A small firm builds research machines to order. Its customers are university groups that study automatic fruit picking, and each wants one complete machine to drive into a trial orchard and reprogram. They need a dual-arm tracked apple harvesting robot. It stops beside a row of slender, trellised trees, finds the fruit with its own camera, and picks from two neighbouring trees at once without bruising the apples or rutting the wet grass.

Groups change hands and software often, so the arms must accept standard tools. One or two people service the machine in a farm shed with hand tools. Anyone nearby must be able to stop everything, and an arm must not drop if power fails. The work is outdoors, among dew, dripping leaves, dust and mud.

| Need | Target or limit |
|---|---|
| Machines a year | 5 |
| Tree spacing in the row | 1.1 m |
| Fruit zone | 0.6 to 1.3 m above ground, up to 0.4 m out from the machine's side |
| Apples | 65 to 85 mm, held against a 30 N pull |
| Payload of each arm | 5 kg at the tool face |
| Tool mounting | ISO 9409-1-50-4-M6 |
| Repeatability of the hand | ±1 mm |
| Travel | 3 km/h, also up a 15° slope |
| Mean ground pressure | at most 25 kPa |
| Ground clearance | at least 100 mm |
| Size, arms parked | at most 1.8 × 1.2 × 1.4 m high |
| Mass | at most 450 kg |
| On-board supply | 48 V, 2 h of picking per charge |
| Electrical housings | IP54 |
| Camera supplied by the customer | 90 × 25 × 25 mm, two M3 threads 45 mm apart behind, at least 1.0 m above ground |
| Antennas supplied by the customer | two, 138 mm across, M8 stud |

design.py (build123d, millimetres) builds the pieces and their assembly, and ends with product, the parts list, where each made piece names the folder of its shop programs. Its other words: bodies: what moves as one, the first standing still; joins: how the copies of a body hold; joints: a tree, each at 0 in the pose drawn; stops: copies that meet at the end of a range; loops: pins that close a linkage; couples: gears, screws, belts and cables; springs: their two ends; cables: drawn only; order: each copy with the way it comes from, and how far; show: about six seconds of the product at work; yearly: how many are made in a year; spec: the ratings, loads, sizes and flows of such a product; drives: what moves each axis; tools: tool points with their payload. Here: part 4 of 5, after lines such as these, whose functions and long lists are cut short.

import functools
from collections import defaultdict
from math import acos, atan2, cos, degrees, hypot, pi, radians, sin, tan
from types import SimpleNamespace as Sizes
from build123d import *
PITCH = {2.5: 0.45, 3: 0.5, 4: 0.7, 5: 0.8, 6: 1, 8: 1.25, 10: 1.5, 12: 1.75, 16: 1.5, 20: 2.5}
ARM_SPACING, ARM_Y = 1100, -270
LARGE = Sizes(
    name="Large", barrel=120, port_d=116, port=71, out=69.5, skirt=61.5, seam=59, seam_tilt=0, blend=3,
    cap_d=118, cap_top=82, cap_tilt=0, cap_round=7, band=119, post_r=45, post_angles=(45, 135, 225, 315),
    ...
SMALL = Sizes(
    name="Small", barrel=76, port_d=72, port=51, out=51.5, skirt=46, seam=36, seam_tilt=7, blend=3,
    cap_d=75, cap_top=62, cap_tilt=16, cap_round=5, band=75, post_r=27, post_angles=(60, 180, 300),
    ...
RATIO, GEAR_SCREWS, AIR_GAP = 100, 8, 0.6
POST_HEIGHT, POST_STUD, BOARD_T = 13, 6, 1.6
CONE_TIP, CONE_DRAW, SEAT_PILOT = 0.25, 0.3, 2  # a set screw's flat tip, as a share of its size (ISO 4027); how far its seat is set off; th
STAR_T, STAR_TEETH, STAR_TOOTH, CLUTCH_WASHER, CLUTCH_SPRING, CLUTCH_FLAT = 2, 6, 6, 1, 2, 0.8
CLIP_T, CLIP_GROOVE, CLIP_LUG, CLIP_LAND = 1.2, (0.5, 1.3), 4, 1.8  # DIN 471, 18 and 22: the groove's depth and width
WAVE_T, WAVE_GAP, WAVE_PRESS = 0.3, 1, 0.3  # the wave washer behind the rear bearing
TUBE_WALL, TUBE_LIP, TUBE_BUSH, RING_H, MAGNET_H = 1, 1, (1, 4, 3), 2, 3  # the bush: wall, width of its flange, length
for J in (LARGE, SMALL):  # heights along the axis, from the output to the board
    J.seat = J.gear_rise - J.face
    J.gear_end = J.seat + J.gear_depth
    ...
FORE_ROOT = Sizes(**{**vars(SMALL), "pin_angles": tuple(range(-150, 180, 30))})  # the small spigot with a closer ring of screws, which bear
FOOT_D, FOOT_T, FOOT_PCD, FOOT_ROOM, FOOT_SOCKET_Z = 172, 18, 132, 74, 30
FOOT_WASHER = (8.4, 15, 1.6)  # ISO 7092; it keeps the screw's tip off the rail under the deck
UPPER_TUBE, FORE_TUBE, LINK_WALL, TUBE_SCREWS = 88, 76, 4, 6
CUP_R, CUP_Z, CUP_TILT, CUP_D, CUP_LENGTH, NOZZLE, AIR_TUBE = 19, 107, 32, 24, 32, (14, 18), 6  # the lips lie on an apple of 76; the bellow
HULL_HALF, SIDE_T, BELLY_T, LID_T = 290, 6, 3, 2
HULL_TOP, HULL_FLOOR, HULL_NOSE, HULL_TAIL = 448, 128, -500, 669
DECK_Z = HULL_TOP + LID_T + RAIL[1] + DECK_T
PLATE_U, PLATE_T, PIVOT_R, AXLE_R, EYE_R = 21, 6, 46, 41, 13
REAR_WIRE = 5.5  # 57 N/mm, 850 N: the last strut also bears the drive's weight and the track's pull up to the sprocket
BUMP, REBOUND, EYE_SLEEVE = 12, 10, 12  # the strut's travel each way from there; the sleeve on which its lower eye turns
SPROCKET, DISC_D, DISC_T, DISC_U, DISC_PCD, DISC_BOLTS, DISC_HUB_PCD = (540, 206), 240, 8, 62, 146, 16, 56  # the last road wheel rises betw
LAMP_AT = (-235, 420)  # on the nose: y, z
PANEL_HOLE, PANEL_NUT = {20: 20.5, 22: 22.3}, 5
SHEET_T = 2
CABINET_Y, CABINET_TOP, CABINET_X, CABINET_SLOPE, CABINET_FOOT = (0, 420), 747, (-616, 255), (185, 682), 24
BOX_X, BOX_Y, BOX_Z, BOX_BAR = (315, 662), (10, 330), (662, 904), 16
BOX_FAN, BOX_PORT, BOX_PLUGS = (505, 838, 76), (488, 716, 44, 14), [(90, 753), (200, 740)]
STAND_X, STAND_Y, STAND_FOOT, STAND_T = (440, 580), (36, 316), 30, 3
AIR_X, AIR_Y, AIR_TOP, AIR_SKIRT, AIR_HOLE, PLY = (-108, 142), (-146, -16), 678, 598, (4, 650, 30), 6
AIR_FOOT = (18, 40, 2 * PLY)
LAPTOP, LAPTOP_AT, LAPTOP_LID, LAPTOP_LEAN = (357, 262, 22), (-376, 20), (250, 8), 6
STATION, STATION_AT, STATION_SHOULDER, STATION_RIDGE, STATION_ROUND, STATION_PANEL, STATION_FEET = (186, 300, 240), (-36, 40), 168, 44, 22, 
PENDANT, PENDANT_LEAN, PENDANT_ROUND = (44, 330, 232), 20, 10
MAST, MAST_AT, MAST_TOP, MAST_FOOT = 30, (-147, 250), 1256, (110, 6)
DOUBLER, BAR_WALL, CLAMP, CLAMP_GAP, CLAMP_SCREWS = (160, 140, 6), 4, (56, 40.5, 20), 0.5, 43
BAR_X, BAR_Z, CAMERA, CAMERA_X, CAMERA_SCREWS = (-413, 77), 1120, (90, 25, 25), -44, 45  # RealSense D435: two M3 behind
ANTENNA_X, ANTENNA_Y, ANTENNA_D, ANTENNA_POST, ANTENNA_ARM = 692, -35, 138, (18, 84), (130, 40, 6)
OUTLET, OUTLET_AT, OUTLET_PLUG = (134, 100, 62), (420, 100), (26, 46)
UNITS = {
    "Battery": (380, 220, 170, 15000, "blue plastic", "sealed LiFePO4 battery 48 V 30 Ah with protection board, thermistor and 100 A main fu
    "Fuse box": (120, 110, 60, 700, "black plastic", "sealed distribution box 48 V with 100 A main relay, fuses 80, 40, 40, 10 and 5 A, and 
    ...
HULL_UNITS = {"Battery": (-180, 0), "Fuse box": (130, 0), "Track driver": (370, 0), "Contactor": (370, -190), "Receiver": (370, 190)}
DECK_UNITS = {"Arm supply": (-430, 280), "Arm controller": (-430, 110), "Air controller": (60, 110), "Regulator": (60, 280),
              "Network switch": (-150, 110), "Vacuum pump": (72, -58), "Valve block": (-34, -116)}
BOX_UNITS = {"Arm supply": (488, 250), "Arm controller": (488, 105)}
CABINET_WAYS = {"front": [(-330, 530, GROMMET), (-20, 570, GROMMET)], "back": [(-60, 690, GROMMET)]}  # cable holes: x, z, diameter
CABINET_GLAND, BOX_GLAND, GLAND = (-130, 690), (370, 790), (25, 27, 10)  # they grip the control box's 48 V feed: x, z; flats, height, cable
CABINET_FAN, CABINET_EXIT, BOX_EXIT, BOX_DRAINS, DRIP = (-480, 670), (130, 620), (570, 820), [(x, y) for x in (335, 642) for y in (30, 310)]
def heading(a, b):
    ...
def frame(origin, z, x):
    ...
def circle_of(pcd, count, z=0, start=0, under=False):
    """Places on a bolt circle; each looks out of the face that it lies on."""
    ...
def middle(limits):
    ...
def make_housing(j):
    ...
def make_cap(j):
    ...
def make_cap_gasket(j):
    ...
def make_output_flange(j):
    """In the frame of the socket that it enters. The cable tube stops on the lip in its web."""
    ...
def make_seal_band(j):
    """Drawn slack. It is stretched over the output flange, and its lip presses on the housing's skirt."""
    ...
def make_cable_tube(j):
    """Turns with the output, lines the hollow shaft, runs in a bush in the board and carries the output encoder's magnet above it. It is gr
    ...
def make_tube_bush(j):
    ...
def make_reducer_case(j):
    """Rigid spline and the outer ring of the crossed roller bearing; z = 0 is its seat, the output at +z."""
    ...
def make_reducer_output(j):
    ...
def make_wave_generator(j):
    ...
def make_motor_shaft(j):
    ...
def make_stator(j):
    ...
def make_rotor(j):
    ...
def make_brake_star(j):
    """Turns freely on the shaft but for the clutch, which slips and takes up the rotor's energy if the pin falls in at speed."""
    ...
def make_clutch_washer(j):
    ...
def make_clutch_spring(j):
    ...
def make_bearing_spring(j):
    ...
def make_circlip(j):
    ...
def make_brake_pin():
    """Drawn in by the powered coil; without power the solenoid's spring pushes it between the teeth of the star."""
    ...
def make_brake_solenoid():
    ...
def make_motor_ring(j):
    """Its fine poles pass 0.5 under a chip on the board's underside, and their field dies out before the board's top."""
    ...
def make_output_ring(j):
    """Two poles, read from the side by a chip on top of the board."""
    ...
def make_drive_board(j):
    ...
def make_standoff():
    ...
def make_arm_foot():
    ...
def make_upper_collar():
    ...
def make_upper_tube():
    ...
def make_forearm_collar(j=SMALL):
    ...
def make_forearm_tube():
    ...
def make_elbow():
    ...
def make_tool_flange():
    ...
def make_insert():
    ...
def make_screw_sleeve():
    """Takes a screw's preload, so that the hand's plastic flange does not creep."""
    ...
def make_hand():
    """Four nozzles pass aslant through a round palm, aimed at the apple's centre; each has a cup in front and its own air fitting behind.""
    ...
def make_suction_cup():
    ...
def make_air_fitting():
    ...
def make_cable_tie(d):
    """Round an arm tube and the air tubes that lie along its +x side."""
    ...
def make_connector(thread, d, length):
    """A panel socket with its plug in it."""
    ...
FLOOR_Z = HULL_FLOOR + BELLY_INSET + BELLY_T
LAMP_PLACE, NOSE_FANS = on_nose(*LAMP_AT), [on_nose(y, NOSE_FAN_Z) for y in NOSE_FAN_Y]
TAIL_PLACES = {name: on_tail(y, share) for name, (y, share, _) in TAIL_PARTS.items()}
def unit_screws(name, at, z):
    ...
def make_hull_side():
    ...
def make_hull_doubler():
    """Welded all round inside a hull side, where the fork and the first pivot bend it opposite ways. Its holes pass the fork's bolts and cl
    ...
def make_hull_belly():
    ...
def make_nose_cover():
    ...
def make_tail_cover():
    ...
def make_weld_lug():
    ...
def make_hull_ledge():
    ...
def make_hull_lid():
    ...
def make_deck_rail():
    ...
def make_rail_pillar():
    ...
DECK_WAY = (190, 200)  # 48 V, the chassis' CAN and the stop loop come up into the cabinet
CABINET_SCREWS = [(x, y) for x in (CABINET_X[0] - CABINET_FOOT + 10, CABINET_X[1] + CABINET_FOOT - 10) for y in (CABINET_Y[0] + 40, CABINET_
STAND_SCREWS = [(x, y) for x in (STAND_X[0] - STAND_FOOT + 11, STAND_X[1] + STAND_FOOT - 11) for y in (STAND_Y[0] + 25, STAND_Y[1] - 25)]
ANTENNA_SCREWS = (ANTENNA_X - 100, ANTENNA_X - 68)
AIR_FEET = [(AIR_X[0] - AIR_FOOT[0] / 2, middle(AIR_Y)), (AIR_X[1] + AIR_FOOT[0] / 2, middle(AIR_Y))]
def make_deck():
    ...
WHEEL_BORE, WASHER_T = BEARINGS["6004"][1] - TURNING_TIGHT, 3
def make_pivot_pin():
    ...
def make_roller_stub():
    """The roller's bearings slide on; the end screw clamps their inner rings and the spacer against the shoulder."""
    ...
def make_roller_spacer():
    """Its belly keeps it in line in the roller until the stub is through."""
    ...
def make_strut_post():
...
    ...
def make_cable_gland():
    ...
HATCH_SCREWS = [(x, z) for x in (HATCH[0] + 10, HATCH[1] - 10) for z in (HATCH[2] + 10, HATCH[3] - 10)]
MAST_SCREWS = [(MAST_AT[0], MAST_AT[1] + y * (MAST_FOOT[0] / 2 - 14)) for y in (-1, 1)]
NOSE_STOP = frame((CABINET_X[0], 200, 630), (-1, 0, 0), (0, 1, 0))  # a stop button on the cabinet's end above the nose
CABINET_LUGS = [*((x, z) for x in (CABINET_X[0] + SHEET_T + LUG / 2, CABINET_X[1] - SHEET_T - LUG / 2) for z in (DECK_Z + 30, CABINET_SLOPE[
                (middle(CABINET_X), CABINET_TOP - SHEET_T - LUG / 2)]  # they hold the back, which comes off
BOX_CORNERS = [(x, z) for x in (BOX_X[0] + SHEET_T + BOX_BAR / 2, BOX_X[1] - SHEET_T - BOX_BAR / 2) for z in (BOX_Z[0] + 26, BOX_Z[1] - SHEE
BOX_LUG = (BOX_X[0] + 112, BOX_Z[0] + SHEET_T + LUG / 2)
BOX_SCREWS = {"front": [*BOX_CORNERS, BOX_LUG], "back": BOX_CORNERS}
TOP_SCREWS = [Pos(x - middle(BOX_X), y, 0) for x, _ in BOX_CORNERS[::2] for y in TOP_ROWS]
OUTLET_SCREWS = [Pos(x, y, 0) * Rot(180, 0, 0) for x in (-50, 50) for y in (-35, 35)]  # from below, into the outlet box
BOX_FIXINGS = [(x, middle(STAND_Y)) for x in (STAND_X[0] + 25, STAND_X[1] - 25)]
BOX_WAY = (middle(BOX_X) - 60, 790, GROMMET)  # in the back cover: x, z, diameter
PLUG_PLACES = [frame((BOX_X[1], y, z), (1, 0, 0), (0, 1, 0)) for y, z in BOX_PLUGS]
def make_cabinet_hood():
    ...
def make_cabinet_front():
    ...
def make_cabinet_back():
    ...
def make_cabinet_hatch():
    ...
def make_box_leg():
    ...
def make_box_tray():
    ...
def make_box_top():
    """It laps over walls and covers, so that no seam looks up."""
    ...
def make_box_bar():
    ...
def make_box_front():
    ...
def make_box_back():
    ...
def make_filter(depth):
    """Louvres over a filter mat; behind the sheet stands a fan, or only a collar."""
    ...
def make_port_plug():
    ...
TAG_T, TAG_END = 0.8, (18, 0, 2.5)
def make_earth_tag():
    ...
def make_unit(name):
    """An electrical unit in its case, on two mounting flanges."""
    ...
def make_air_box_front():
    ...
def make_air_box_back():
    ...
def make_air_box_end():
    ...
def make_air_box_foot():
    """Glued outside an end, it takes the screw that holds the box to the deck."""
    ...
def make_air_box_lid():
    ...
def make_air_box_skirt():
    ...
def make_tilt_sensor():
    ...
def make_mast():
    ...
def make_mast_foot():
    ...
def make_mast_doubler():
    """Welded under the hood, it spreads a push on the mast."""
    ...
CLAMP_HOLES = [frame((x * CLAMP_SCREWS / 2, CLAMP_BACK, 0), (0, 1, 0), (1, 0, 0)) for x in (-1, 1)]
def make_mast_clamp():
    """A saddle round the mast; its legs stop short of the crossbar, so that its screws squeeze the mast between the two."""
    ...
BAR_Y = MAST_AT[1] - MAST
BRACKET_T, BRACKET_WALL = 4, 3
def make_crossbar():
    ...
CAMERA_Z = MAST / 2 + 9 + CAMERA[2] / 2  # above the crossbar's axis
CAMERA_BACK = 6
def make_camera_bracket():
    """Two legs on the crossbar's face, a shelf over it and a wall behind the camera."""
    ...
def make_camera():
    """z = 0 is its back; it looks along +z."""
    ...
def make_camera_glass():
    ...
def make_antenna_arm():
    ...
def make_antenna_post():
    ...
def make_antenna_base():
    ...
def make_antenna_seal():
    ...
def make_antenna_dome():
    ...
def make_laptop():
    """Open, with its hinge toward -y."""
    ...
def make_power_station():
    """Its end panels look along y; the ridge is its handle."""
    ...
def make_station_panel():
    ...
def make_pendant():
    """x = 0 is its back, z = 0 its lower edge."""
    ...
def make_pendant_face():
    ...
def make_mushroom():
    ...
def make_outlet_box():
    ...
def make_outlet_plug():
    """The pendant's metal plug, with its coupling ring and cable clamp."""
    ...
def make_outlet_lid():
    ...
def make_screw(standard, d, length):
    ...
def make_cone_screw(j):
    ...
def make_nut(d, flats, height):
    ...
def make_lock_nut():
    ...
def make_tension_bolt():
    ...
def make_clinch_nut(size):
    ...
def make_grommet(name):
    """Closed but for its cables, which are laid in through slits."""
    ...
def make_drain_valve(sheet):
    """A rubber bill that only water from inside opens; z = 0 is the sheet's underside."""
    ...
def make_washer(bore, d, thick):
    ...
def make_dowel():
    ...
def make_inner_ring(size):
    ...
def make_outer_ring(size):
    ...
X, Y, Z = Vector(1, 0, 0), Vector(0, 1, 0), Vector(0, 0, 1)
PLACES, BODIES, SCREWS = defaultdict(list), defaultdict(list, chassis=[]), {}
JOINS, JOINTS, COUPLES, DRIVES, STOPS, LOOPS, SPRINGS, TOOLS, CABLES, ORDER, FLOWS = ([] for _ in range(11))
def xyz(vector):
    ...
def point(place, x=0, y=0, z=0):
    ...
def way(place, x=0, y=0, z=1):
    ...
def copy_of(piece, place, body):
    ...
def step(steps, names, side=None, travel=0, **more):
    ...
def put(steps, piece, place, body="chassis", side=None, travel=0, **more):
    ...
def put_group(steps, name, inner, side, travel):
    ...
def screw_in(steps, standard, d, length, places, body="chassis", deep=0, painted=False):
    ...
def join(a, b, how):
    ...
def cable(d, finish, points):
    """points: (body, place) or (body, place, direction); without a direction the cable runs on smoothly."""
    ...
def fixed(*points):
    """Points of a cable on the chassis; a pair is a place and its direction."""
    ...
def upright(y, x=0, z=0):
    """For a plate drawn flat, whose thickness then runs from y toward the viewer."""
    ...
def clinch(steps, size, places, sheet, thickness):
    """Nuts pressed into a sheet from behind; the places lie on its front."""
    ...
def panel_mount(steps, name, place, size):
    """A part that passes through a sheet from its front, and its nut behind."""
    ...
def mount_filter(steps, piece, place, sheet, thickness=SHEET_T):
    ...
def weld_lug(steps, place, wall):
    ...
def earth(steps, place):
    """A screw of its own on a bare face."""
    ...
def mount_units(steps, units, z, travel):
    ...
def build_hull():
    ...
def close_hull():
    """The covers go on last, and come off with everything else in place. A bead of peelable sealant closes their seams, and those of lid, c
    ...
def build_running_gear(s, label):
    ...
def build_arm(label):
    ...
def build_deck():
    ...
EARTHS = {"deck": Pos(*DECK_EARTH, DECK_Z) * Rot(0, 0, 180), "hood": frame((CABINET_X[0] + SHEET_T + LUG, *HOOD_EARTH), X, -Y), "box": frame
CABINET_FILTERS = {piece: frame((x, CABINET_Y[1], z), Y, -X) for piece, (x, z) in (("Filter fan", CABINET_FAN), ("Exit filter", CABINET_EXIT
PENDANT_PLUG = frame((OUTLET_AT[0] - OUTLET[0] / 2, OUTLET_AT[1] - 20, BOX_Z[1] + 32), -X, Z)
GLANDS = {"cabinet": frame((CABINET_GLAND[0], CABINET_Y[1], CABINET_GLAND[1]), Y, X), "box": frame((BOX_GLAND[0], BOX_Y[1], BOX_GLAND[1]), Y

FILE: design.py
def build_equipment():
    mount_units(ORDER, DECK_UNITS, DECK_Z, 20)
    earth(ORDER, EARTHS["deck"])

    # Cabinet, with the mast
    steps = []
    hood = put(steps, "Cabinet hood", Location())
    join(put(steps, "Mast doubler", Pos(*MAST_AT, CABINET_TOP - SHEET_T - DOUBLER[2]), side=-Z, travel=20), hood, "weld")
    for place in (EARTHS["hood"], *(frame((x, CABINET_Y[1] - SHEET_T, z), Y, X) for x, z in CABINET_LUGS)):
        weld_lug(steps, place, hood)
    join(wall := put(steps, "Cabinet front", upright(CABINET_Y[0] + SHEET_T), side=-Y, travel=20), hood, "weld")  # stitch welded
    step(steps, [copy_of(name, upright(CABINET_Y[0] + SHEET_T, x, z), "chassis") for name, (x, z, _) in zip(("Arm grommet", "Air grommet"), CABINET_WAYS["front"])], -Y, 10)
    clinch(steps, 4, [upright(CABINET_Y[0], x, z) for x, z in HATCH_SCREWS], wall, SHEET_T)
    earth(steps, EARTHS["hood"])
    panel_mount(steps, "Stop button", NOSE_STOP, 22)
    put(steps, "Cabinet hatch", upright(CABINET_Y[0]), side=-Y, travel=10)
    screw_in(steps, "ISO7380", 4, 8, [upright(CABINET_Y[0] - SHEET_T, x, z) for x, z in HATCH_SCREWS])
    put_group(ORDER, "cabinet", steps, Z, 170)
    screw_in(ORDER, "ISO7380", 6, 12, [Pos(x, y, DECK_Z + SHEET_T) for x, y in CABINET_SCREWS])
    steps = []
    wall = put(steps, "Cabinet back", upright(CABINET_Y[1]))
    for piece, place in CABINET_FILTERS.items():
        mount_filter(steps, piece, place, wall)
    put(steps, "Back grommet", upright(CABINET_Y[1], *CABINET_WAYS["back"][0][:2]), side=Y, travel=10)
    panel_mount(steps, "Cable gland", GLANDS["cabinet"], 20)
    put_group(ORDER, "cabinet back", steps, Y, 30)
    screw_in(ORDER, "ISO7380", 5, 10, [frame((x, CABINET_Y[1], z), Y, X) for x, z in CABINET_LUGS])
    steps, foot, bar = [], Pos(*MAST_AT, CABINET_TOP), Pos(0, BAR_Y, BAR_Z)
    mast = put(steps, "Mast", foot * Pos(0, 0, MAST_FOOT[1]))
    put(steps, "Mast foot", foot, side=-Z, travel=10)
    screw_in(steps, "ISO10642", 8, 20, [foot * Rot(180, 0, 0)])
    put(steps, "Crossbar", bar, side=-Y, travel=10)
    join(put(steps, "Mast clamp", Pos(*MAST_AT, BAR_Z), side=Y, travel=40), mast, "clamp")
    screw_in(steps, "ISO4762", 4, 45, [Pos(*MAST_AT, BAR_Z) * p for p in CLAMP_HOLES])
    head, eye = [], upright(BAR_Y + CAMERA_BACK, CAMERA_X, BAR_Z + CAMERA_Z)
    put(head, "Camera bracket", bar * Pos(CAMERA_X, 0, 0))
    step(head, [copy_of(piece, eye, "chassis") for piece in ("Depth camera", "Depth camera glass")], -Y, 35)
    screw_in(head, "ISO7380", 3, 6, [eye * Pos(x * CAMERA_SCREWS / 2, 0, -BRACKET_WALL) * Rot(180, 0, 0) for x in (-1, 1)])
    put_group(steps, "camera", head, Z, 40)
    screw_in(steps, "ISO7380", 4, 8, [upright(BAR_Y - MAST / 2 - BRACKET_T, CAMERA_X + x * CAMERA_SCREWS / 2, BAR_Z - 4) for x in (-1, 1)])
    put_group(ORDER, "mast", steps, Z, 10)
    screw_in(ORDER, "ISO7380", 5, 14, [Pos(x, y, CABINET_TOP + MAST_FOOT[1]) for x, y in MAST_SCREWS])

    # Antennas
    for s in (-1, 1):
        place, steps = Pos(s * ANTENNA_X, ANTENNA_Y, DECK_Z) * Rot(0, 0, 180 * (s < 0)), []
        put(steps, "Antenna arm", place)
        put(steps, "Antenna post", place * Pos(0, 0, ANTENNA_ARM[2]), side=Z, travel=10)
        screw_in(steps, "ISO7380", 8, 16, [place * Rot(180, 0, 0)])
        put_group(ORDER, f"antenna post {(s + 3) // 2}", steps, Z, 10)
        screw_in(ORDER, "ISO7380", 6, 16, [place * Pos(x - ANTENNA_X, 0, ANTENNA_ARM[2]) for x in ANTENNA_SCREWS])
        step(ORDER, [copy_of(f"Antenna {part}", place * Pos(0, 0, ANTENNA_ARM[2] + ANTENNA_POST[1]), "chassis") for part in ("base", "seal", "dome")], Z, 20)

    # Control box on its legs
    steps = []
    tray = put(steps, "Control box tray", Location())
    clinch(steps, 5, [p for name, at in BOX_UNITS.items() for p in unit_screws(name, at, BOX_Z[0] + SHEET_T)], tray, SHEET_T)
    for place in (EARTHS["box"], upright(BOX_Y[0] + SHEET_T, *BOX_LUG)):
        weld_lug(steps, place, tray)
    for x, z in BOX_CORNERS:  # stitch welded
        join(put(steps, "Control box bar", upright(BOX_Y[1] - SHEET_T, x, z), side=-Y, travel=330), tray, "weld")
    earth(steps, EARTHS["box"])
    for angle, fixing in zip((180, 0), BOX_FIXINGS):
        leg = put(ORDER, "Control box leg", Pos(middle(STAND_X), middle(STAND_Y)) * Rot(0, 0, angle) * Pos(-middle(STAND_X), -middle(STAND_Y)), side=Z, travel=10)
        clinch(ORDER, 6, [Pos(*fixing, BOX_Z[0])], leg, STAND_T)
    screw_in(ORDER, "ISO7380", 6, 12, [Pos(x, y, DECK_Z + STAND_T) for x, y in STAND_SCREWS])
    put_group(ORDER, "control box tray", steps, Z, 10)
    screw_in(ORDER, "ISO7380", 6, 10, [Pos(x, y, BOX_Z[0] + SHEET_T) for x, y in BOX_FIXINGS])
    for at in BOX_DRAINS:
        put(ORDER, "Box drain valve", Pos(*at, BOX_Z[0]), side=Z, travel=8)
    mount_units(ORDER, BOX_UNITS, BOX_Z[0] + SHEET_T, 250)
    for place in PLUG_PLACES:
        panel_mount(ORDER, "Box connector", place, 20)
    put(ORDER, "Control box top", Pos(middle(BOX_X), middle(BOX_Y), BOX_Z[1]), side=Z, travel=10)
    screw_in(ORDER, "ISO7380", 4, 8, [Pos(middle(BOX_X), middle(BOX_Y), BOX_Z[1]) * p for p in TOP_SCREWS])
    place = Pos(*OUTLET_AT, BOX_Z[1])
    step(ORDER, [copy_of("Outlet box", place, "chassis"), copy_of("Outlet box lid", place, "chassis"),
                 copy_of("Outlet stop button", place * Pos(OUTLET[0] / 2 - 10, 0, OUTLET[2] + 2), "chassis"), copy_of("Outlet plug", PENDANT_PLUG, "chassis")], Z, 10)
    screw_in(ORDER, "ISO7380", 4, 8, [place * p * Pos(0, 0, SHEET_T) for p in OUTLET_SCREWS])  # from inside, while front and back are open
    steps = []
    mount_filter(steps, "Filter fan", upright(BOX_Y[0], *BOX_FAN[:2]), put(steps, "Control box front", upright(BOX_Y[0] + SHEET_T)))
    put(steps, "Port plug", upright(BOX_Y[0] + SHEET_T, *BOX_PORT[:2]), side=-Y, travel=10)
    put_group(ORDER, "control box front", steps, -Y, 30)
    screw_in(ORDER, "ISO7380", 5, 10, [upright(BOX_Y[0], x, z) for x, z in BOX_SCREWS["front"]])
    steps = []
    mount_filter(steps, "Exit filter", frame((BOX_EXIT[0], BOX_Y[1], BOX_EXIT[1]), Y, -X), put(steps, "Control box back", upright(BOX_Y[1])))
    put(steps, "Box grommet", upright(BOX_Y[1], *BOX_WAY[:2]), side=Y, travel=10)
    panel_mount(steps, "Cable gland", GLANDS["box"], 20)
    put_group(ORDER, "control box back", steps, Y, 30)
    screw_in(ORDER, "ISO7380", 5, 10, [frame((x, BOX_Y[1], z), Y, X) for x, z in BOX_SCREWS["back"]])

    # Air box: a plywood cover over pump and valves
    steps = []
    sides = [put(steps, "Air box back", upright(AIR_Y[1]))]
    ends = [put(steps, "Air box end", frame((x, middle(AIR_Y), DECK_Z), X, Y), side=-Y, travel=20) for x in (AIR_X[0], AIR_X[1] - PLY)]
    sides.append(put(steps, "Air box front", upright(AIR_Y[0] + PLY), side=-Y, travel=20))
    top = put(steps, "Air box lid", Pos(middle(AIR_X), middle(AIR_Y), AIR_TOP - PLY), side=Z, travel=20)
    for side, y, toward in zip(sides, (AIR_Y[1] + PLY, AIR_Y[0]), (Y, -Y)):
        join(put(steps, "Air box skirt", upright(y), side=toward, travel=20), side, "glue")
        for part in (*ends, top):
            join(side, part, "glue")
    join(put(steps, "Tilt sensor", Pos(-41, AIR_Y[0] + 20, AIR_TOP), side=Z, travel=10), top, "glue")  # foam tape
    for (x, y), end, toward in zip(AIR_FEET, ends, (-X, X)):
        join(put(steps, "Air box foot", Pos(x, y, DECK_Z), side=toward, travel=20), end, "glue")
    put_group(ORDER, "air box", steps, Z, 100)
    screw_in(ORDER, "ISO4762", 5, 20, [Pos(x, y, DECK_Z + AIR_FOOT[2]) for x, y in AIR_FEET])

    # Things that stand on the cabinet
    join(put(ORDER, "Laptop", Pos(*LAPTOP_AT, CABINET_TOP), side=Z, travel=10), hood, "rests")
    place = Pos(STATION_AT[0], STATION_AT[1] + STATION[1] / 2, CABINET_TOP)
    station = copy_of("Power station", place, "chassis")
    step(ORDER, [station, *(copy_of("Power station panel", place * Rot(0, 0, a) * upright(-STATION[1] / 2, 0, STATION_PANEL[2]), "chassis") for a in (0, 180))], Z, 10)
    join(station, hood, "rests")
    parts = [copy_of("Teach pendant", PENDANT_PLACE, "chassis"), copy_of("Teach pendant face", PENDANT_PLACE, "chassis"),
             copy_of("Pendant stop button", PENDANT_PLACE * Pos(PENDANT[0] + 14, 32, PENDANT[2] - 32) * Rot(0, 90, 0), "chassis")]
    step(ORDER, parts, way(PENDANT_PLACE, 1, 0, 0), 10)
    join(parts[0], hood, "rests")
    join(parts[0], station, "rests")


# The pendant stands on its lower edge and leans on the power station's shoulder
ROOF = heading((STATION[0] / 2, STATION_SHOULDER), (STATION_RIDGE / 2, STATION[2]))
SHOULDER = (STATION_AT[0] + STATION[0] / 2 - STATION_ROUND, CABINET_TOP + STATION_SHOULDER - STATION_ROUND * tan(radians(ROOF - 90) / 2))
HEEL_Z = CABINET_TOP + PENDANT_ROUND
HEEL_X = SHOULDER[0] + (STATION_ROUND + PENDANT_ROUND + (SHOULDER[1] - HEEL_Z) * sin(radians(PENDANT_LEAN))) / cos(radians(PENDANT_LEAN))
PENDANT_PLACE = Pos(HEEL_X, STATION_AT[1] - 10, HEEL_Z) * Rot(0, -PENDANT_LEAN, 0) * Pos(-PENDANT_ROUND, 0, -PENDANT_ROUND)


def coil(centre, rx, ry, start, turns, z, rise):
    """Spare cable on the deck; negative turns run clockwise."""
    count = round(abs(turns) * 6)
    angles = [radians(start + 360 * turns * k / count) for k in range(count + 1)]
    return [(centre[0] + (rx - 1.6 * k + 9 * (k % 5 == 0)) * cos(a), centre[1] + (ry - 1.2 * k) * sin(a), z + rise * k / count) for k, a in enumerate(angles)]

def lay_cables():
    black, grey = "black rubber", "grey rubber"

    def top(name, units, z, dx=0, dy=0):
        return units[name][0] + dx, units[name][1] + dy, z + UNITS[name][2]

    hull = lambda name, dx=0, dy=0: top(name, HULL_UNITS, FLOOR_Z, dx, dy)
    deck = lambda name, dx=0, dy=0: top(name, DECK_UNITS, DECK_Z, dx, dy)
    box = lambda name, dx=0, dy=0: top(name, BOX_UNITS, BOX_Z[0] + SHEET_T, dx, dy)

    def link(d, finish, a, b, *between, rise=45):
        """From the top of one unit to the top of another."""
        crown = between or [((a[0] + b[0]) / 2, (a[1] + b[1]) / 2, max(a[2], b[2]) + rise)]
        cable(d, finish, fixed((a, Z), *crown, (b, -Z)))

    # Chassis
    for finish, y in (("red rubber", -40), (black, -15)):
        link(9, finish, hull("Battery", 160, y), hull("Fuse box", -35, y), (20, y, 355), (75, y, 310))
    link(9, "red rubber", hull("Fuse box", 45, -40), hull("Contactor", -12), (205, -60, 250), (320, -165, 255))
    link(9, "red rubber", hull("Contactor", 12), hull("Track driver", -10, -70), rise=60)
    link(9, black, hull("Fuse box", 45, 0), hull("Track driver", -40, 40), rise=60)
    link(4, black, hull("Fuse box", 50, 25), hull("Receiver", -15, 10), (215, 60, 240), (320, 175, 220))
    link(4, grey, hull("Receiver", -15), hull("Track driver", -20, 80))
    link(5, "yellow plastic", hull("Contactor", 20, 10), hull("Receiver", 30, -20), (396, -80, 250), (398, 100, 245))  # stop loop
    for s in (-1, 1):
        link(12, black, hull("Track driver", 40, s * 50), (SPROCKET[0], s * 110, SPROCKET[1] + 55), (460, s * 70, 300), (505, s * 95, 325))

    def behind(name, depth, side=0):
        """Where a lead leaves a part on the tail cover."""
        return point(TAIL_PLACES[name], 0, side, -depth), -way(TAIL_PLACES[name])

    def from_cover(d, finish, start, end, *between):
        """With slack for taking the cover off."""
        cable(d, finish, fixed(start, *between, (end, -Z)))

    from_cover(4, "red rubber", behind("Key switch", 45, -6), hull("Fuse box", 15, -45), (540, -235, 300), (430, -245, 340), (230, -150, 360), (155, -60, 280))
    from_cover(4, "red rubber", behind("Key switch", 45), hull("Receiver", 0, -8), (560, -190, 295), (480, -80, 380), (420, 120, 340), (375, 178, 230))
    key, stop = behind("Key switch", 45, 6), behind("Stop button", 45, 5)
    cable(4, "red rubber", fixed(key, (580, -200, 305), (548, -200, 330), (stop[0], -stop[1])))
    from_cover(5, grey, behind("Stop button", 45, -5), hull("Contactor", 0, -15), (510, -220, 330), (430, -215, 300))
    from_cover(6, "red rubber", behind("Charge socket", 14), hull("Fuse box", 15, -15), (540, 60, 335), (380, 45, 310), (240, 10, 330), (160, -10, 275))
    from_cover(3, black, behind("Receiver antenna", 14), hull("Receiver", 18, 5), (540, 205, 325), (440, 200, 280))
    from_cover(5, black, (point(LAMP_PLACE), X), hull("Track driver", -45, -40), (-420, LAMP_AT[0], 400), (-330, -200, 300), (-200, -180, 380), (220, -90, 350))
    for k, fan in enumerate(NOSE_FANS):
        from_cover(3, black, (point(fan, 0, 0, -24), X), hull("Track driver", -45, -15 + 25 * k), (-410, 140 + 8 * k, 340), (-320, 165 + 8 * k, 280), (-200, 150 + 8 * k, 300), (60, 135 + 8 * k, 290), (240, 30 + 50 * k, 260))
    up_through = lambda dx, dy: [((DECK_WAY[0] + dx, DECK_WAY[1] + dy, z), Z) for z in (HULL_TOP - 30, DECK_Z + 50)]
    link(GLAND[2], black, hull("Fuse box", -35, 35), deck("Arm supply", 100, 30), (130, 110, 300), *up_through(-8, 5), (110, 250, 630), (-240, 310, 640))
    link(6, "red rubber", hull("Fuse box", 20, 40), deck("Regulator", 35), (165, 110, 290), *up_through(-1, 12), (150, 250, 600))
    link(5, grey, hull("Track driver", 10, 70), deck("Arm controller", 85), (320, 120, 300), *up_through(5, -9), (120, 170, 620), (-240, 140, 645))  # the chassis' CAN
    link(5, "yellow plastic", hull("Contactor", 0, 15), deck("Arm controller", 85, 20), (300, 60, 330), *up_through(-5, -9), (110, 185, 630), (-250, 170, 650))  # stop loop

    # Cabinet and air box
    (wx, wz, _), (ax, az, _) = CABINET_WAYS["front"]
    bx, bz, _ = CABINET_WAYS["back"][0]
    rear = STATION_AT[1] + STATION[1] + 4
    out_back = lambda dx, dz: [((bx + dx, CABINET_Y[1] - 20, bz + dz), Y), ((bx + dx, CABINET_Y[1] + 10, bz + dz), Y), (bx + dx, CABINET_Y[1] + 55, bz + dz + 50)]
    link(8, "red rubber", deck("Arm supply", 60), deck("Arm controller", 60))
    link(5, "red rubber", deck("Regulator", -30), deck("Air controller", -30))
    link(4, "red rubber", deck("Regulator", -40, 20), deck("Network switch", 30, 20))
    link(5, "blue plastic", deck("Network switch", -30), deck("Arm controller", 80, -30))
    for k, name in enumerate(("Vacuum pump", "Valve block")):
        x = ax + 4 - 8 * k
        link(4, black, deck("Air controller", -30 * k, -30), deck(name, -25 * (1 - k), 15), (x + 25, 50, az + 20), ((x, 12, az), -Y), ((x, AIR_Y[1] - 10, az), -Y), (x + 25 - 40 * k, -58, az + 35))
    for k in range(2):  # one pump head for each hand
        link(AIR_TUBE, "white plastic", deck("Vacuum pump", 25 * k, -20), deck("Valve block", 32 + 10 * k, 12 - 24 * k), rise=35)
    gland = lambda name, *depths: [(point(GLANDS[name], z=z), Y * (1 if depths[0] < 0 else -1)) for z in depths]
    link(GLAND[2], black, hull("Fuse box", -10, 35), box("Arm supply", -80), (150, 110, 300), *up_through(7, 4), (130, 260, 650), (-90, 320, 690), *gland("cabinet", -20, 34),
         (-60, 510, 680), (280, 470, 765), *gland("box", 34, -20))
    fan = CABINET_FILTERS["Filter fan"]
    cable(3, black, fixed((point(fan, z=-24), -Y), (point(fan).X, 250, 660), (deck("Arm controller", -50, 40), -Z)))
    cable(5, "yellow plastic", fixed((point(NOSE_STOP, z=-45), X), (-527, 184, 613), (deck("Arm controller", -80, 50), -Z)))  # stop loop
    for name, supply in (("deck", deck("Arm supply", 100, 50)), ("hood", deck("Arm supply", -100, -20)), ("box", box("Arm supply", -110, -45))):
        tag = EARTHS[name]
        cable(3, "green plastic", fixed((point(tag, *TAG_END), way(tag, 1, 0, 0)), point(tag, TAG_END[0] + 20, 0, 20 + 60 * (name == "deck")), (supply, -Z)))
    laptop_back = LAPTOP_AT[1] + LAPTOP[1]
    to_laptop = lambda dx: [(-150 - dx, 440, 790), (-250 - dx, 350, 770), ((-270 - dx, laptop_back, CABINET_TOP + 13), -Y)]
    cable(5, "blue plastic", fixed((deck("Network switch", 0, 20), Z), (-100, 300, 670), *out_back(-4, 9), *to_laptop(0)))
    cable(4, grey, fixed((deck("Air controller", 30, 30), Z), (0, 300, 690), *out_back(4, 9), *to_laptop(25)))
    usb = (CAMERA_X - CAMERA[0] / 2 - 20, BAR_Y + CAMERA_BACK - CAMERA[2] / 2, BAR_Z + CAMERA_Z)
    cable(6, "white plastic", fixed((usb, -X), (-160, 175, 1125), (-185, 80, 1040), (-178, 0, 970), (-218, -14, 855), (-172, -16, 755), (-152, -22, 680), (-165, -45, 570), (-270, -60, 530),
                                    ((wx + 9, -15, wz + 6), Y), ((wx + 9, 15, wz + 6), Y), (-260, 150, 600), (-130, 300, 660), *out_back(9, -6), *to_laptop(50)))
    cable(2.5, black, fixed(((-29, AIR_Y[0] + 20, AIR_TOP + 10), X), (20, -90, 705), (70, -10, 752), (40, 18, 754), (-150, 14, 753), (-175, 50, 757),
                            ((LAPTOP_AT[0] + LAPTOP[0] / 2, 80, CABINET_TOP + 13), -X)))

    # Control box
    cx, cz, _ = BOX_WAY
    into_box = lambda dx, dz: [((cx + dx, BOX_Y[1] + 15, cz + dz), -Y), ((cx + dx, BOX_Y[1] - 25, cz + dz), -Y)]
    link(8, "red rubber", box("Arm supply", 60), box("Arm controller", 60))
    outlet_back = lambda dx: (OUTLET_AT[0] + dx, OUTLET_AT[1] + OUTLET[1] / 2, BOX_Z[1] + 25)
    cable(8, black, fixed(((STATION_AT[0] + 30, rear, CABINET_TOP + 60), Y), (90, 420, 800), (270, 380, 880), (360, 260, 935), (outlet_back(-35), -Y)))
    cable(4, black, fixed(((STATION_AT[0] - 30, rear, CABINET_TOP + 60), Y), (-110, 400, 790), (-200, 350, 765), ((-235, laptop_back, CABINET_TOP + 13), -Y)))  # the laptop's supply
    cable(5, "yellow plastic", fixed((deck("Arm controller", 85, 45), Z), (-200, 260, 670), *out_back(-9, -4)[:2], (50, 485, 690), (345, 440, 760), *into_box(7, -2), (450, 200, 815),
                                     (box("Arm controller", -30, 20), -Z)))  # stop loop
    cable(3, black, fixed(((BOX_FAN[0], BOX_Y[0] + 24, BOX_FAN[1]), Y), (BOX_FAN[0], 70, 815), (box("Arm controller", 10, -20), -Z)))
    cable(5, "blue plastic", fixed((deck("Network switch", -20, 20), Z), (-90, 290, 680), *out_back(0, -13)[:2], (60, 470, 700), (340, 420, 770), *into_box(-7, 6), (420, 200, 800),
                                   (box("Arm controller", -60), -Z)))
    for place, dx in zip(PLUG_PLACES, (70, 40)):
        cable(8, grey, fixed((point(place, z=-14), -X), (610, point(place).Y, 790), (box("Arm controller", dx, 30), -Z)))
    cable(11, black, fixed((point(PENDANT_PLACE, PENDANT[0] + 14, 22, 150), X), (180, 62, 912), (255, 76, 928), (point(PENDANT_PLUG, z=OUTLET_PLUG[1]), X)))
    cable(11, black, fixed((outlet_back(-55), Y), (330, 260, 935), (230, 230, 880), (215, 130, 850), (280, 80, 790), (290, 130, 770), (200, 170, 850), (175, 100, 860), (240, 50, 770),
                           (292, 100, 740), (285, 300, 700), (480, 400, 640), (720, 320, 690), (790, 230, 735), (point(PLUG_PLACES[1], z=75), -X)))

    # The arms' cables, with their spare length coiled on the deck
    plug = lambda s: ((s * ARM_SPACING / 2, ARM_Y + LARGE.port_d / 2 + 55, DECK_Z + FOOT_SOCKET_Z), -Y)
    cable(13, "dark grey rubber", fixed((deck("Arm controller", 40, -40), Z), (-345, 60, 640), ((wx - 5, 14, wz - 4), -Y), ((wx - 5, -15, wz - 4), -Y),
                                        *coil((-295, -205), 150, 135, 150, 3.6, DECK_Z + 8, 42), (-440, -70, 560), (-535, -85, 535), plug(-1)))
    cable(13, "#55565a rubber", fixed((point(PLUG_PLACES[0], z=75), X), (795, 70, 700), (770, 20, 590), (690, 20, 540), (640, -5, 530), (520, -60, 515),
                                      *coil((320, -215), 140, 135, 90, 3.9, DECK_Z + 8, 48), (440, -70, 565), (535, -85, 540), plug(1)))
    for s, ends in ((1, [(560, -10, 560), (340, -22, 525), (240, -9, 510)]), (-1, [(-560, -25, 560), (-400, -40, 545)])):  # antenna leads
        low = (s * (ANTENNA_X - 35), ANTENNA_Y, DECK_Z + ANTENNA_ARM[2] + ANTENNA_POST[1] + 14)
        run = [(150, -7, 508), (-200, -8, 510)] if s > 0 else []
        cable(4, black, fixed((low, -Z), *ends, *run, ((wx + 3 * s - 5, -15, wz + 10), Y), ((wx + 3 * s - 5, 15, wz + 10), Y), (-200, 80, 600), (deck("Network switch", 20 * s, -20), -Z)))
    cable(5, "blue plastic", fixed((deck("Valve block", -40, -15), Z), (-40, -110, 630), ((AIR_HOLE[0], AIR_Y[0] + 8, AIR_HOLE[1] - 10), -Y), ((AIR_HOLE[0], AIR_Y[0] - 10, AIR_HOLE[1] - 10), -Y),
                                   (10, -190, 570), *coil((-50, -250), 62, 48, 20, -3, DECK_Z + 4, 24), (-120, -170, 520), (-250, -50, 520), ((wx + 9, -15, wz - 8), Y), ((wx + 9, 15, wz - 8), Y),
                                   (-220, 60, 590), (deck("Network switch", -35, -20), -Z)))


build_hull()
build_running_gear(-1, "near")
build_running_gear(1, "far")
build_deck()
build_arm("left")
build_arm("right")
build_equipment()
close_hull()
lay_cables()


def copies(piece, name):
    return [place * piece for place in PLACES[name]]


if __name__ == "__main__":
    assembly = Compound(children=[
        *copies(make_hull_belly(), "Hull belly"),  # Hull belly
        *copies(make_clinch_nut(5), "Clinch nut M5"),  # Clinch nut M5
        *copies(make_hull_side(), "Hull side"),  # Hull side
        *copies(make_hull_doubler(), "Hull doubler"),  # Hull doubler
        *copies(make_hull_ledge(), "Hull ledge"),  # Hull ledge
        *copies(make_weld_lug(), "Weld lug"),  # Weld lug
        *copies(make_filter(4), "Exit filter"),  # Exit filter
        *copies(make_unit("Battery"), "Battery"),  # Battery
        *copies(make_unit("Fuse box"), "Fuse box"),  # Fuse box
        *copies(make_unit("Track driver"), "Track driver"),  # Track driver
        *copies(make_unit("Contactor"), "Contactor"),  # Contactor
        *copies(make_unit("Receiver"), "Receiver"),  # Receiver
        *copies(make_gear_motor(), "Gear motor"),  # Gear motor
        *copies(make_gear_motor_shaft(), "Gear motor shaft"),  # Gear motor shaft
        *copies(make_lock_nut(), "Lock nut M8"),  # Lock nut M8
        *copies(make_drive_key(), "Drive key"),  # Drive key
        *copies(make_outer_disc(), "Sprocket outer disc"),  # Sprocket outer disc
        *copies(make_sprocket_hub(), "Sprocket hub"),  # Sprocket hub
        *copies(make_sprocket_spacer(), "Sprocket spacer"),  # Sprocket spacer
        *copies(make_sprocket_ring(), "Sprocket ring"),  # Sprocket ring
        *copies(make_inner_disc(), "Sprocket inner disc"),  # Sprocket inner disc
        *copies(make_washer(10.5, 36, WASHER_T), "Sprocket washer"),  # Sprocket washer
        *copies(make_strut_post(), "Strut post"),  # Strut post
        *copies(make_pivot_pin(), "Pivot pin"),  # Pivot pin
        *copies(make_roller_stub(), "Roller stub"),  # Roller stub
        *copies(make_rocker_plate(), "Rocker plate"),  # Rocker plate
        *copies(make_pivot_hub(), "Pivot hub"),  # Pivot hub
        *copies(make_pivot_bush(), "Pivot bush"),  # Pivot bush
        *copies(make_wheel_hub(), "Wheel hub"),  # Wheel hub
        *copies(make_wheel_axle(), "Wheel axle"),  # Wheel axle
        *copies(make_inner_ring("6004"), "Bearing 6004 inner ring"),  # Bearing 6004 inner ring
        *copies(make_outer_ring("6004"), "Bearing 6004 outer ring"),  # Bearing 6004 outer ring
        *copies(make_damper_rod(), "Damper rod"),  # Damper rod
        *copies(make_damper_body(), "Damper body"),  # Damper body
        *copies(make_strut_spring(), "Strut spring"),  # Strut spring
        *copies(make_strut_spring(REAR_WIRE), "Rear strut spring"),  # Rear strut spring
        *copies(make_damper_collar(), "Damper collar"),  # Damper collar
        *copies(make_washer(8.2, EYE_SLEEVE, 2 * PLATE_U), "Eye sleeve"),  # Eye sleeve
        *copies(make_road_wheel(), "Road wheel"),  # Road wheel
        *copies(make_washer(8.4, 34, WASHER_T), "Retaining washer"),  # Retaining washer
        *copies(make_wheel_cap(), "Wheel cap"),  # Wheel cap
        *copies(make_pivot_cap(), "Pivot cap"),  # Pivot cap
        *copies(make_washer(6.4, 18, 1.6), "Strut washer"),  # Strut washer
        *copies(make_swing_plate(), "Swing plate"),  # Swing plate
        *copies(make_return_roller(), "Return roller"),  # Return roller
        *copies(make_roller_spacer(), "Roller spacer"),  # Roller spacer
        *copies(make_fork_foot(), "Fork foot"),  # Fork foot
        *copies(make_fork_bridge(), "Fork bridge"),  # Fork bridge
        *copies(make_fork_plate(), "Fork plate"),  # Fork plate
        *copies(make_fork_web(), "Fork web"),  # Fork web
        *copies(make_tension_yoke(), "Tension yoke"),  # Tension yoke
        *copies(make_idler(), "Idler"),  # Idler
        *copies(make_idler_spindle(), "Idler spindle"),  # Idler spindle
        *copies(make_idler_spacer(), "Idler spacer"),  # Idler spacer
        *copies(make_inner_ring("6005"), "Bearing 6005 inner ring"),  # Bearing 6005 inner ring
        *copies(make_outer_ring("6005"), "Bearing 6005 outer ring"),  # Bearing 6005 outer ring
        *copies(make_nut(20, 30, 10), "Thin nut M20"),  # Thin nut M20
        *copies(make_tension_bolt(), "Tension bolt"),  # Tension bolt
        *copies(make_nut(12, 18, 10.8), "Nut M12"),  # Nut M12
        *copies(make_track(), "Track"),  # Track
        *copies(make_hull_lid(), "Hull lid"),  # Hull lid
        *copies(make_deck_rail(), "Deck rail"),  # Deck rail
        *copies(make_rail_pillar(), "Rail pillar"),  # Rail pillar
        *copies(make_grommet("Lid grommet"), "Lid grommet"),  # Lid grommet
        *copies(make_grommet("Deck grommet"), "Deck grommet"),  # Deck grommet
        *copies(make_grommet("Arm grommet"), "Arm grommet"),  # Arm grommet
        *copies(make_grommet("Air grommet"), "Air grommet"),  # Air grommet
        *copies(make_grommet("Back grommet"), "Back grommet"),  # Back grommet
        *copies(make_grommet("Box grommet"), "Box grommet"),  # Box grommet
        *copies(make_drain_valve(BELLY_T), "Hull drain valve"),  # Hull drain valve
        *copies(make_drain_valve(SHEET_T), "Box drain valve"),  # Box drain valve
        *copies(make_deck(), "Deck"),  # Deck
        *copies(make_motor_shaft(LARGE), "Large motor shaft"),  # Large motor shaft
        *copies(make_rotor(LARGE), "Large rotor"),  # Large rotor
        *copies(make_inner_ring("6805"), "Bearing 6805 inner ring"),  # Bearing 6805 inner ring
        *copies(make_outer_ring("6805"), "Bearing 6805 outer ring"),  # Bearing 6805 outer ring
        *copies(make_reducer_case(LARGE), "Large reducer case"),  # Large reducer case
        *copies(make_reducer_output(LARGE), "Large reducer output"),  # Large reducer output
        *copies(make_wave_generator(LARGE), "Large wave generator"),  # Large wave generator
        *copies(make_housing(LARGE), "Large housing"),  # Large housing
        *copies(make_stator(LARGE), "Large stator"),  # Large stator
        *copies(make_bearing_spring(LARGE), "Large bearing spring"),  # Large bearing spring
        *copies(make_clutch_washer(LARGE), "Large clutch washer"),  # Large clutch washer
        *copies(make_clutch_spring(LARGE), "Large clutch spring"),  # Large clutch spring
        *copies(make_brake_star(LARGE), "Large brake star"),  # Large brake star
        *copies(make_circlip(LARGE), "Large circlip"),  # Large circlip
        *copies(make_motor_ring(LARGE), "Large motor encoder ring"),  # Large motor encoder ring
        *copies(make_output_flange(LARGE), "Large output flange"),  # Large output flange
        *copies(make_cable_tube(LARGE), "Large cable tube"),  # Large cable tube
        *copies(make_seal_band(LARGE), "Large seal band"),  # Large seal band
        *copies(make_output_ring(LARGE), "Large output encoder ring"),  # Large output encoder ring
        *copies(make_brake_solenoid(), "Brake solenoid"),  # Brake solenoid
        *copies(make_brake_pin(), "Brake pin"),  # Brake pin
        *copies(make_standoff(), "Standoff"),  # Standoff
        *copies(make_drive_board(LARGE), "Large drive board"),  # Large drive board
        *copies(make_tube_bush(LARGE), "Large tube bush"),  # Large tube bush
        *copies(make_cap_gasket(LARGE), "Large cap gasket"),  # Large cap gasket
        *copies(make_cap(LARGE), "Large cap"),  # Large cap
        *copies(make_upper_tube(), "Upper arm tube"),  # Upper arm tube
        *copies(make_upper_collar(), "Upper arm collar"),  # Upper arm collar
        *copies(make_elbow(), "Elbow"),  # Elbow
        *copies(make_forearm_tube(), "Forearm tube"),  # Forearm tube
        *copies(make_forearm_collar(), "Forearm collar"),  # Forearm collar
        *copies(make_forearm_collar(FORE_ROOT), "Elbow collar"),  # Elbow collar
        *copies(make_motor_shaft(SMALL), "Small motor shaft"),  # Small motor shaft
        *copies(make_rotor(SMALL), "Small rotor"),  # Small rotor
        *copies(make_inner_ring("6804"), "Bearing 6804 inner ring"),  # Bearing 6804 inner ring
        *copies(make_outer_ring("6804"), "Bearing 6804 outer ring"),  # Bearing 6804 outer ring
        *copies(make_reducer_case(SMALL), "Small reducer case"),  # Small reducer case
        *copies(make_reducer_output(SMALL), "Small reducer output"),  # Small reducer output
        *copies(make_wave_generator(SMALL), "Small wave generator"),  # Small wave generator
        *copies(make_housing(SMALL), "Small housing"),  # Small housing
        *copies(make_stator(SMALL), "Small stator"),  # Small stator
        *copies(make_bearing_spring(SMALL), "Small bearing spring"),  # Small bearing spring
        *copies(make_clutch_washer(SMALL), "Small clutch washer"),  # Small clutch washer
        *copies(make_clutch_spring(SMALL), "Small clutch spring"),  # Small clutch spring
        *copies(make_brake_star(SMALL), "Small brake star"),  # Small brake star
        *copies(make_circlip(SMALL), "Small circlip"),  # Small circlip
        *copies(make_motor_ring(SMALL), "Small motor encoder ring"),  # Small motor encoder ring
        *copies(make_output_flange(SMALL), "Small output flange"),  # Small output flange
        *copies(make_cable_tube(SMALL), "Small cable tube"),  # Small cable tube
        *copies(make_seal_band(SMALL), "Small seal band"),  # Small seal band
        *copies(make_output_ring(SMALL), "Small output encoder ring"),  # Small output encoder ring
        *copies(make_drive_board(SMALL), "Small drive board"),  # Small drive board
        *copies(make_tube_bush(SMALL), "Small tube bush"),  # Small tube bush
        *copies(make_cap_gasket(SMALL), "Small cap gasket"),  # Small cap gasket
        *copies(make_cap(SMALL), "Small cap"),  # Small cap
        *copies(make_tool_flange(), "Tool flange"),  # Tool flange
        *copies(make_dowel(), "Dowel pin"),  # Dowel pin
        *copies(make_hand(), "Hand"),  # Hand
        *copies(make_insert(), "Insert"),  # Insert
        *copies(make_air_fitting(), "Air fitting"),  # Air fitting
        *copies(make_suction_cup(), "Suction cup"),  # Suction cup
        *copies(make_screw_sleeve(), "Screw sleeve"),  # Screw sleeve
        *copies(make_cable_tie(UPPER_TUBE), "Upper arm tie"),  # Upper arm tie
        *copies(make_cable_tie(FORE_TUBE), "Forearm tie"),  # Forearm tie
        *copies(make_arm_foot(), "Arm foot"),  # Arm foot
        *copies(make_washer(*FOOT_WASHER), "Foot washer"),  # Foot washer
        *copies(make_connector(16, 21, 55), "Foot connector"),  # Foot connector
        *copies(make_unit("Arm supply"), "Arm supply"),  # Arm supply
        *copies(make_unit("Arm controller"), "Arm controller"),  # Arm controller
        *copies(make_unit("Air controller"), "Air controller"),  # Air controller
        *copies(make_unit("Regulator"), "Regulator"),  # Regulator
        *copies(make_unit("Network switch"), "Network switch"),  # Network switch
        *copies(make_unit("Vacuum pump"), "Vacuum pump"),  # Vacuum pump
        *copies(make_unit("Valve block"), "Valve block"),  # Valve block
        *copies(make_earth_tag(), "Earth tag"),  # Earth tag
        *copies(make_cabinet_hood(), "Cabinet hood"),  # Cabinet hood
        *copies(make_mast_doubler(), "Mast doubler"),  # Mast doubler
        *copies(make_cabinet_front(), "Cabinet front"),  # Cabinet front
        *copies(make_clinch_nut(4), "Clinch nut M4"),  # Clinch nut M4
        *copies(make_cabinet_hatch(), "Cabinet hatch"),  # Cabinet hatch
        *copies(make_cabinet_back(), "Cabinet back"),  # Cabinet back
        *copies(make_cable_gland(), "Cable gland"),  # Cable gland
        *copies(make_nut(20, 26, PANEL_NUT), "Panel nut M20"),  # Panel nut M20
        *copies(make_mast(), "Mast"),  # Mast
        *copies(make_mast_foot(), "Mast foot"),  # Mast foot
        *copies(make_crossbar(), "Crossbar"),  # Crossbar
        *copies(make_mast_clamp(), "Mast clamp"),  # Mast clamp
        *copies(make_camera_bracket(), "Camera bracket"),  # Camera bracket
        *copies(make_camera(), "Depth camera"),  # Depth camera
        *copies(make_camera_glass(), "Depth camera glass"),  # Depth camera glass
        *copies(make_antenna_arm(), "Antenna arm"),  # Antenna arm
        *copies(make_antenna_post(), "Antenna post"),  # Antenna post
        *copies(make_antenna_base(), "Antenna base"),  # Antenna base
        *copies(make_antenna_seal(), "Antenna seal"),  # Antenna seal
        *copies(make_antenna_dome(), "Antenna dome"),  # Antenna dome
        *copies(make_box_tray(), "Control box tray"),  # Control box tray
        *copies(make_box_bar(), "Control box bar"),  # Control box bar
        *copies(make_box_leg(), "Control box leg"),  # Control box leg
        *copies(make_clinch_nut(6), "Clinch nut M6"),  # Clinch nut M6
        *copies(make_connector(20, 32, 75), "Box connector"),  # Box connector
        *copies(make_box_top(), "Control box top"),  # Control box top
        *copies(make_box_front(), "Control box front"),  # Control box front
        *copies(make_filter(24), "Filter fan"),  # Filter fan
        *copies(make_port_plug(), "Port plug"),  # Port plug
        *copies(make_box_back(), "Control box back"),  # Control box back
        *copies(make_air_box_back(), "Air box back"),  # Air box back
        *copies(make_air_box_end(), "Air box end"),  # Air box end
        *copies(make_air_box_foot(), "Air box foot"),  # Air box foot
        *copies(make_air_box_front(), "Air box front"),  # Air box front
        *copies(make_air_box_lid(), "Air box lid"),  # Air box lid
        *copies(make_air_box_skirt(), "Air box skirt"),  # Air box skirt
        *copies(make_tilt_sensor(), "Tilt sensor"),  # Tilt sensor
        *copies(make_laptop(), "Laptop"),  # Laptop
        *copies(make_power_station(), "Power station"),  # Power station
        *copies(make_station_panel(), "Power station panel"),  # Power station panel
        *copies(make_pendant(), "Teach pendant"),  # Teach pendant
        *copies(make_pendant_face(), "Teach pendant face"),  # Teach pendant face
        *copies(make_mushroom(), "Pendant stop button"),  # Pendant stop button
        *copies(make_outlet_box(), "Outlet box"),  # Outlet box
        *copies(make_outlet_lid(), "Outlet box lid"),  # Outlet box lid
        *copies(make_mushroom(), "Outlet stop button"),  # Outlet stop button
        *copies(make_outlet_plug(), "Outlet plug"),  # Outlet plug
        *copies(make_nose_cover(), "Nose cover"),  # Nose cover
        *copies(make_lamp(), "Work lamp"),  # Work lamp
        *copies(make_tail_cover(), "Tail cover"),  # Tail cover
        *copies(make_stop_button(), "Stop button"),  # Stop button
        *copies(make_nut(22, 28, PANEL_NUT), "Panel nut M22"),  # Panel nut M22
        *copies(make_key_switch(), "Key switch"),  # Key switch
        *copies(make_panel_part(28, 14), "Charge socket"),  # Charge socket
        *copies(make_panel_part(40, 18), "Receiver antenna"),  # Receiver antenna
        *copies(make_cone_screw(LARGE), "Painted cone screw M6"),  # Painted cone screw M6
        *copies(make_cone_screw(LARGE), "Black cone screw M6"),  # Black cone screw M6
        *copies(make_cone_screw(SMALL), "Painted cone screw M4"),  # Painted cone screw M4
        *copies(make_cone_screw(SMALL), "Black cone screw M4"),  # Black cone screw M4
        *copies(make_screw("ISO10642", 3, 8), "Painted screw M3x8"),  # Painted screw M3x8
        *copies(make_screw("ISO10642", 4, 10), "Countersunk screw M4x10"),  # Countersunk screw M4x10
        *copies(make_screw("ISO10642", 6, 20), "Countersunk screw M6x20"),  # Countersunk screw M6x20
        *copies(make_screw("ISO10642", 8, 20), "Countersunk screw M8x20"),  # Countersunk screw M8x20
        *copies(make_screw("ISO4026", 4, 6), "Set screw M4x6"),  # Set screw M4x6
        *copies(make_screw("ISO4026", 4, 10), "Set screw M4x10"),  # Set screw M4x10
        *copies(make_screw("ISO4762", 3, 8), "Cap screw M3x8"),  # Cap screw M3x8
        *copies(make_screw("ISO4762", 3, 10), "Cap screw M3x10"),  # Cap screw M3x10
        *copies(make_screw("ISO4762", 3, 12), "Cap screw M3x12"),  # Cap screw M3x12
        *copies(make_screw("ISO4762", 3, 20), "Cap screw M3x20"),  # Cap screw M3x20
        *copies(make_screw("ISO4762", 4, 45), "Cap screw M4x45"),  # Cap screw M4x45
        *copies(make_screw("ISO4762", 5, 10), "Cap screw M5x10"),  # Cap screw M5x10
        *copies(make_screw("ISO4762", 5, 12), "Cap screw M5x12"),  # Cap screw M5x12
        *copies(make_screw("ISO4762", 5, 20), "Cap screw M5x20"),  # Cap screw M5x20
        *copies(make_screw("ISO4762", 6, 12), "Cap screw M6x12"),  # Cap screw M6x12
        *copies(make_screw("ISO4762", 6, 14), "Cap screw M6x14"),  # Cap screw M6x14
        *copies(make_screw("ISO4762", 6, 140), "Cap screw M6x140"),  # Cap screw M6x140
        *copies(make_screw("ISO4762", 8, 12), "Cap screw M8x12"),  # Cap screw M8x12
        *copies(make_screw("ISO4762", 8, 16), "Cap screw M8x16"),  # Cap screw M8x16
        *copies(make_screw("ISO4762", 8, 25), "Cap screw M8x25"),  # Cap screw M8x25
        *copies(make_screw("ISO4762", 8, 28), "Cap screw M8x28"),  # Cap screw M8x28
        *copies(make_screw("ISO4762", 8, 35), "Cap screw M8x35"),  # Cap screw M8x35
        *copies(make_screw("ISO7380", 3, 6), "Button screw M3x6"),  # Button screw M3x6
        *copies(make_screw("ISO7380", 4, 8), "Button screw M4x8"),  # Button screw M4x8
        *copies(make_screw("ISO7380", 4, 14), "Button screw M4x14"),  # Button screw M4x14
        *copies(make_screw("ISO7380", 5, 10), "Button screw M5x10"),  # Button screw M5x10
        *copies(make_screw("ISO7380", 5, 14), "Button screw M5x14"),  # Button screw M5x14
        *copies(make_screw("ISO7380", 6, 10), "Button screw M6x10"),  # Button screw M6x10
        *copies(make_screw("ISO7380", 6, 12), "Button screw M6x12"),  # Button screw M6x12
        *copies(make_screw("ISO7380", 6, 16), "Button screw M6x16"),  # Button screw M6x16
        *copies(make_screw("ISO7380", 8, 16), "Button screw M8x16"),  # Button screw M8x16
        *copies(make_screw("ISO7380", 8, 20), "Button screw M8x20"),  # Button screw M8x20
        *copies(make_screw("ISO7380", 8, 65), "Button screw M8x65"),  # Button screw M8x65
        *copies(make_screw("ISO7380", 10, 25), "Button screw M10x25"),  # Button screw M10x25
        *copies(make_screw("ROD", 20, 168), "Threaded rod M20x168"),  # Threaded rod M20x168
    ])

ORANGE, BLACK, STEEL, ALUMINIUM = "#f58a1f paint", "#26262a paint", "mild steel S235", "aluminium 6061-T6"


def made(name, material, finish, **more):
    return {name: {"folder": name.lower().replace(" ", "_"), "material": material, "finish": finish, **more}}


def bought(name, sold_as, material, finish, grams, **more):
    return {name: {"bought": sold_as, "material": material, "finish": finish, "grams": grams, **more}}


def thread(d, places, length, male=False, pitch=None):
    return [{"male": male, "d": d, "pitch": pitch or PITCH[d], "from": xyz(point(p)), "to": xyz(point(p, z=-length))} for p in places]

def module_pieces(j):
    name = lambda word: f"{j.name} {word}"
    gear = f"strain wave reducer, short hollow high-torque unit {j.gear}, {RATIO} to 1, {j.rated} N m average, {j.peak} N m peak, bore {j.gear_bore}"
    motor = f"frameless torque motor {j.motor} x {j.stack}, bore {j.rotor_bore}, {j.torque} N m, 48 V, wound for {j.speed * RATIO // 6} rpm"
    return {
        **made(name("housing"), "aluminium A356", ORANGE), **made(name("cap"), "PA12", "#2a2a2e plastic"), **made(name("output flange"), ALUMINIUM, "aluminium"),
        **made(name("motor shaft"), "steel C45", "blackened steel"), **made(name("cable tube"), ALUMINIUM, "aluminium"), **made(name("brake star"), "stainless spring steel 301", "stainless steel"),
        **made(name("clutch washer"), "phosphor bronze", "bronze"),
        **made(name("drive board"), "FR4", "green"), **made(name("cap gasket"), "foam", "black foam"),
        **bought(name("reducer case"), gear, "alloy steel", "grey steel", j.gear_grams[0]),
        **bought(name("reducer output"), gear, "bearing steel", "bright steel", j.gear_grams[1],
                 threads=thread(j.screw, circle_of(j.out_pcd, GEAR_SCREWS, j.gear_rise, 180 / GEAR_SCREWS), 2 * j.screw)),
        **bought(name("wave generator"), gear, "alloy steel", "bright steel", j.gear_grams[2]),
        **bought(name("stator"), motor, "laminated silicon steel and copper", "copper", j.motor_grams[0]),
        **bought(name("rotor"), motor, "steel ring with neodymium magnets", "nickel", j.motor_grams[1]),
        **bought(name("motor encoder ring"), f"magnetic nonius ring {j.ring} x {j.groove:g} x {RING_H}, 32 pole pairs, poles {j.pole:g} wide, axial", "steel with magnetised rubber", "dark grey", round(j.ring ** 2 / 150)),
        **bought(name("output encoder ring"), f"ring magnet {j.magnet} x {j.tube} x {MAGNET_H}, magnetised across its diameter", "neodymium", "nickel", round(j.magnet / 4)),
        **bought(name("tube bush"), f"flanged polymer bush {j.tube} x {j.tube + 2 * TUBE_BUSH[0]} x {TUBE_BUSH[2]}", "PA6", "grey plastic", 0.5),
        **bought(name("bearing spring"), f"wave spring washer for bearing {j.bearing}, {WAVE_T} thick, free height 2.5, 40 N at {WAVE_GAP}", "spring steel", "bright steel", 0.7, flexible=True),
        **bought(name("clutch spring"), f"wave spring washer {j.clutch - 1} x {j.shaft_end + 1} x {j.clutch_spring}, three waves, free height 2.6, {j.clutch_force} N at {CLUTCH_SPRING}", "spring steel", "bright steel",
                 round(j.clutch * j.clutch_spring / 14, 1), flexible=True),
        **bought(name("circlip"), f"shaft circlip DIN 471 {j.shaft_end} x {CLIP_T}, groove {j.groove:g} x {CLIP_GROOVE[1]}", "spring steel", "blackened spring steel", 1.4),
        **{k: v for word, finish in (("Painted", ORANGE), ("Black", "blackened steel")) for k, v in
           bought(f"{word} cone screw M{j.pin}", f"cone-point set screw ISO 4027 M{j.pin} x {j.pin_length}", "alloy steel", finish, round(j.pin ** 2 * j.pin_length / 250, 1),
                  threads=thread(j.pin, [Pos()], j.pin_length - (1 - CONE_TIP) * j.pin / 2, True)).items()},
        **bought(name("seal band"), f"V-ring face seal {j.flange} x {j.band}", "rubber NBR", "black rubber", round(j.band / 10)),
    }


SOLENOID = "pin brake solenoid 48 V 2 W, spring applied, frame 13 x 10 x 9, pin 4, stroke 3"
DAMPER, DRIVE = "damper for a coil spring, 102 between eyes, stroke 22, bushed lower eye", "brushless gear motor 48 V 1000 W, planetary gearbox 40 to 1, 120 N m, with Hall sensors and spring brake"
ANTENNA, D435 = "GNSS positioning antenna 138 with receiver, PoE 3 W, M8 stud", "depth camera RealSense D435, USB 3.2, 5 V 3.5 W"
POWER, TEACH, OUTLETS = "portable power station 518 Wh, 230 V 500 W, lithium cells with protection", "teach pendant 12 inch with emergency stop", "outlet box 230 V IP54 with RCD, emergency stop, pendant socket and plug, four M4 inserts below"
PANEL_THREAD = thread(20, [Pos()], 14, True, 1.5)
PIECES = {
    **module_pieces(LARGE), **module_pieces(SMALL),
    **made("Arm foot", ALUMINIUM, BLACK), **made("Upper arm collar", ALUMINIUM, BLACK), **made("Upper arm tube", ALUMINIUM, ORANGE),
    **made("Elbow", "aluminium A356", ORANGE), **made("Forearm collar", ALUMINIUM, BLACK), **made("Forearm tube", ALUMINIUM, ORANGE),
    **made("Elbow collar", ALUMINIUM, BLACK), **made("Tool flange", ALUMINIUM, BLACK),
    **made("Hand", "PA12", "white plastic"), "Insert": {"bought": "INSERT M6x6"},
    **bought("Screw sleeve", "knurled compression limiter for M6, 6.6 x 9 x 5", "brass", "brass", 1),
    **bought("Brake solenoid", SOLENOID, "steel and copper", "zinc steel", 8), **bought("Brake pin", SOLENOID, "hardened steel", "bright steel", 1),
    **bought("Standoff", f"hexagon standoff M3 x {POST_HEIGHT}, male and female", "brass", "brass", 2, threads=thread(3, [Pos()], POST_STUD, True) + thread(3, [Pos(0, 0, POST_HEIGHT)], 7)),
    **bought("Suction cup", "bellows suction cup 24 mm, 2.5 folds, silicone, M6 male, 16 N", "silicone", "white", 7, threads=thread(6, [Pos()], 5, True)),
    **bought("Air fitting", "round white plastic push-in fitting with inner hexagon, M6, for 6 mm tube and vacuum", "PBT and brass", "white plastic", 5, threads=thread(6, [Pos()], 5, True)),
    **bought("Upper arm tie", "cable tie 4.8 x 370", "PA6", "white plastic", 2, flexible=True), **bought("Forearm tie", "cable tie 4.8 x 300", "PA6", "white plastic", 2, flexible=True),
    **bought("Foot washer", "small washer ISO 7092 M8, 300 HV", "steel", "zinc steel", 1.6),
    **bought("Foot connector", "circular connector M16, 6 poles, 48 V 2 x 20 A, keyed, socket with plug", "brass", "nickel", 60, threads=thread(16, [Pos()], 14, True)),
    **bought("Box connector", "circular connector M20, 12 poles, 48 V 2 x 20 A, keyed, socket with plug", "aluminium", "aluminium", 110, threads=PANEL_THREAD),
    **bought("Panel nut M20", "panel nut M20 x 1.5", "brass", "nickel", 9, threads=thread(20, [Pos(0, 0, 5)], 5, pitch=1.5)),
    **bought("Panel nut M22", "panel nut M22 x 1.5", "PA6", "black plastic", 2, threads=thread(22, [Pos(0, 0, 5)], 5, pitch=1.5)),
    "Dowel pin": {"bought": "ISO2338 6x12"},
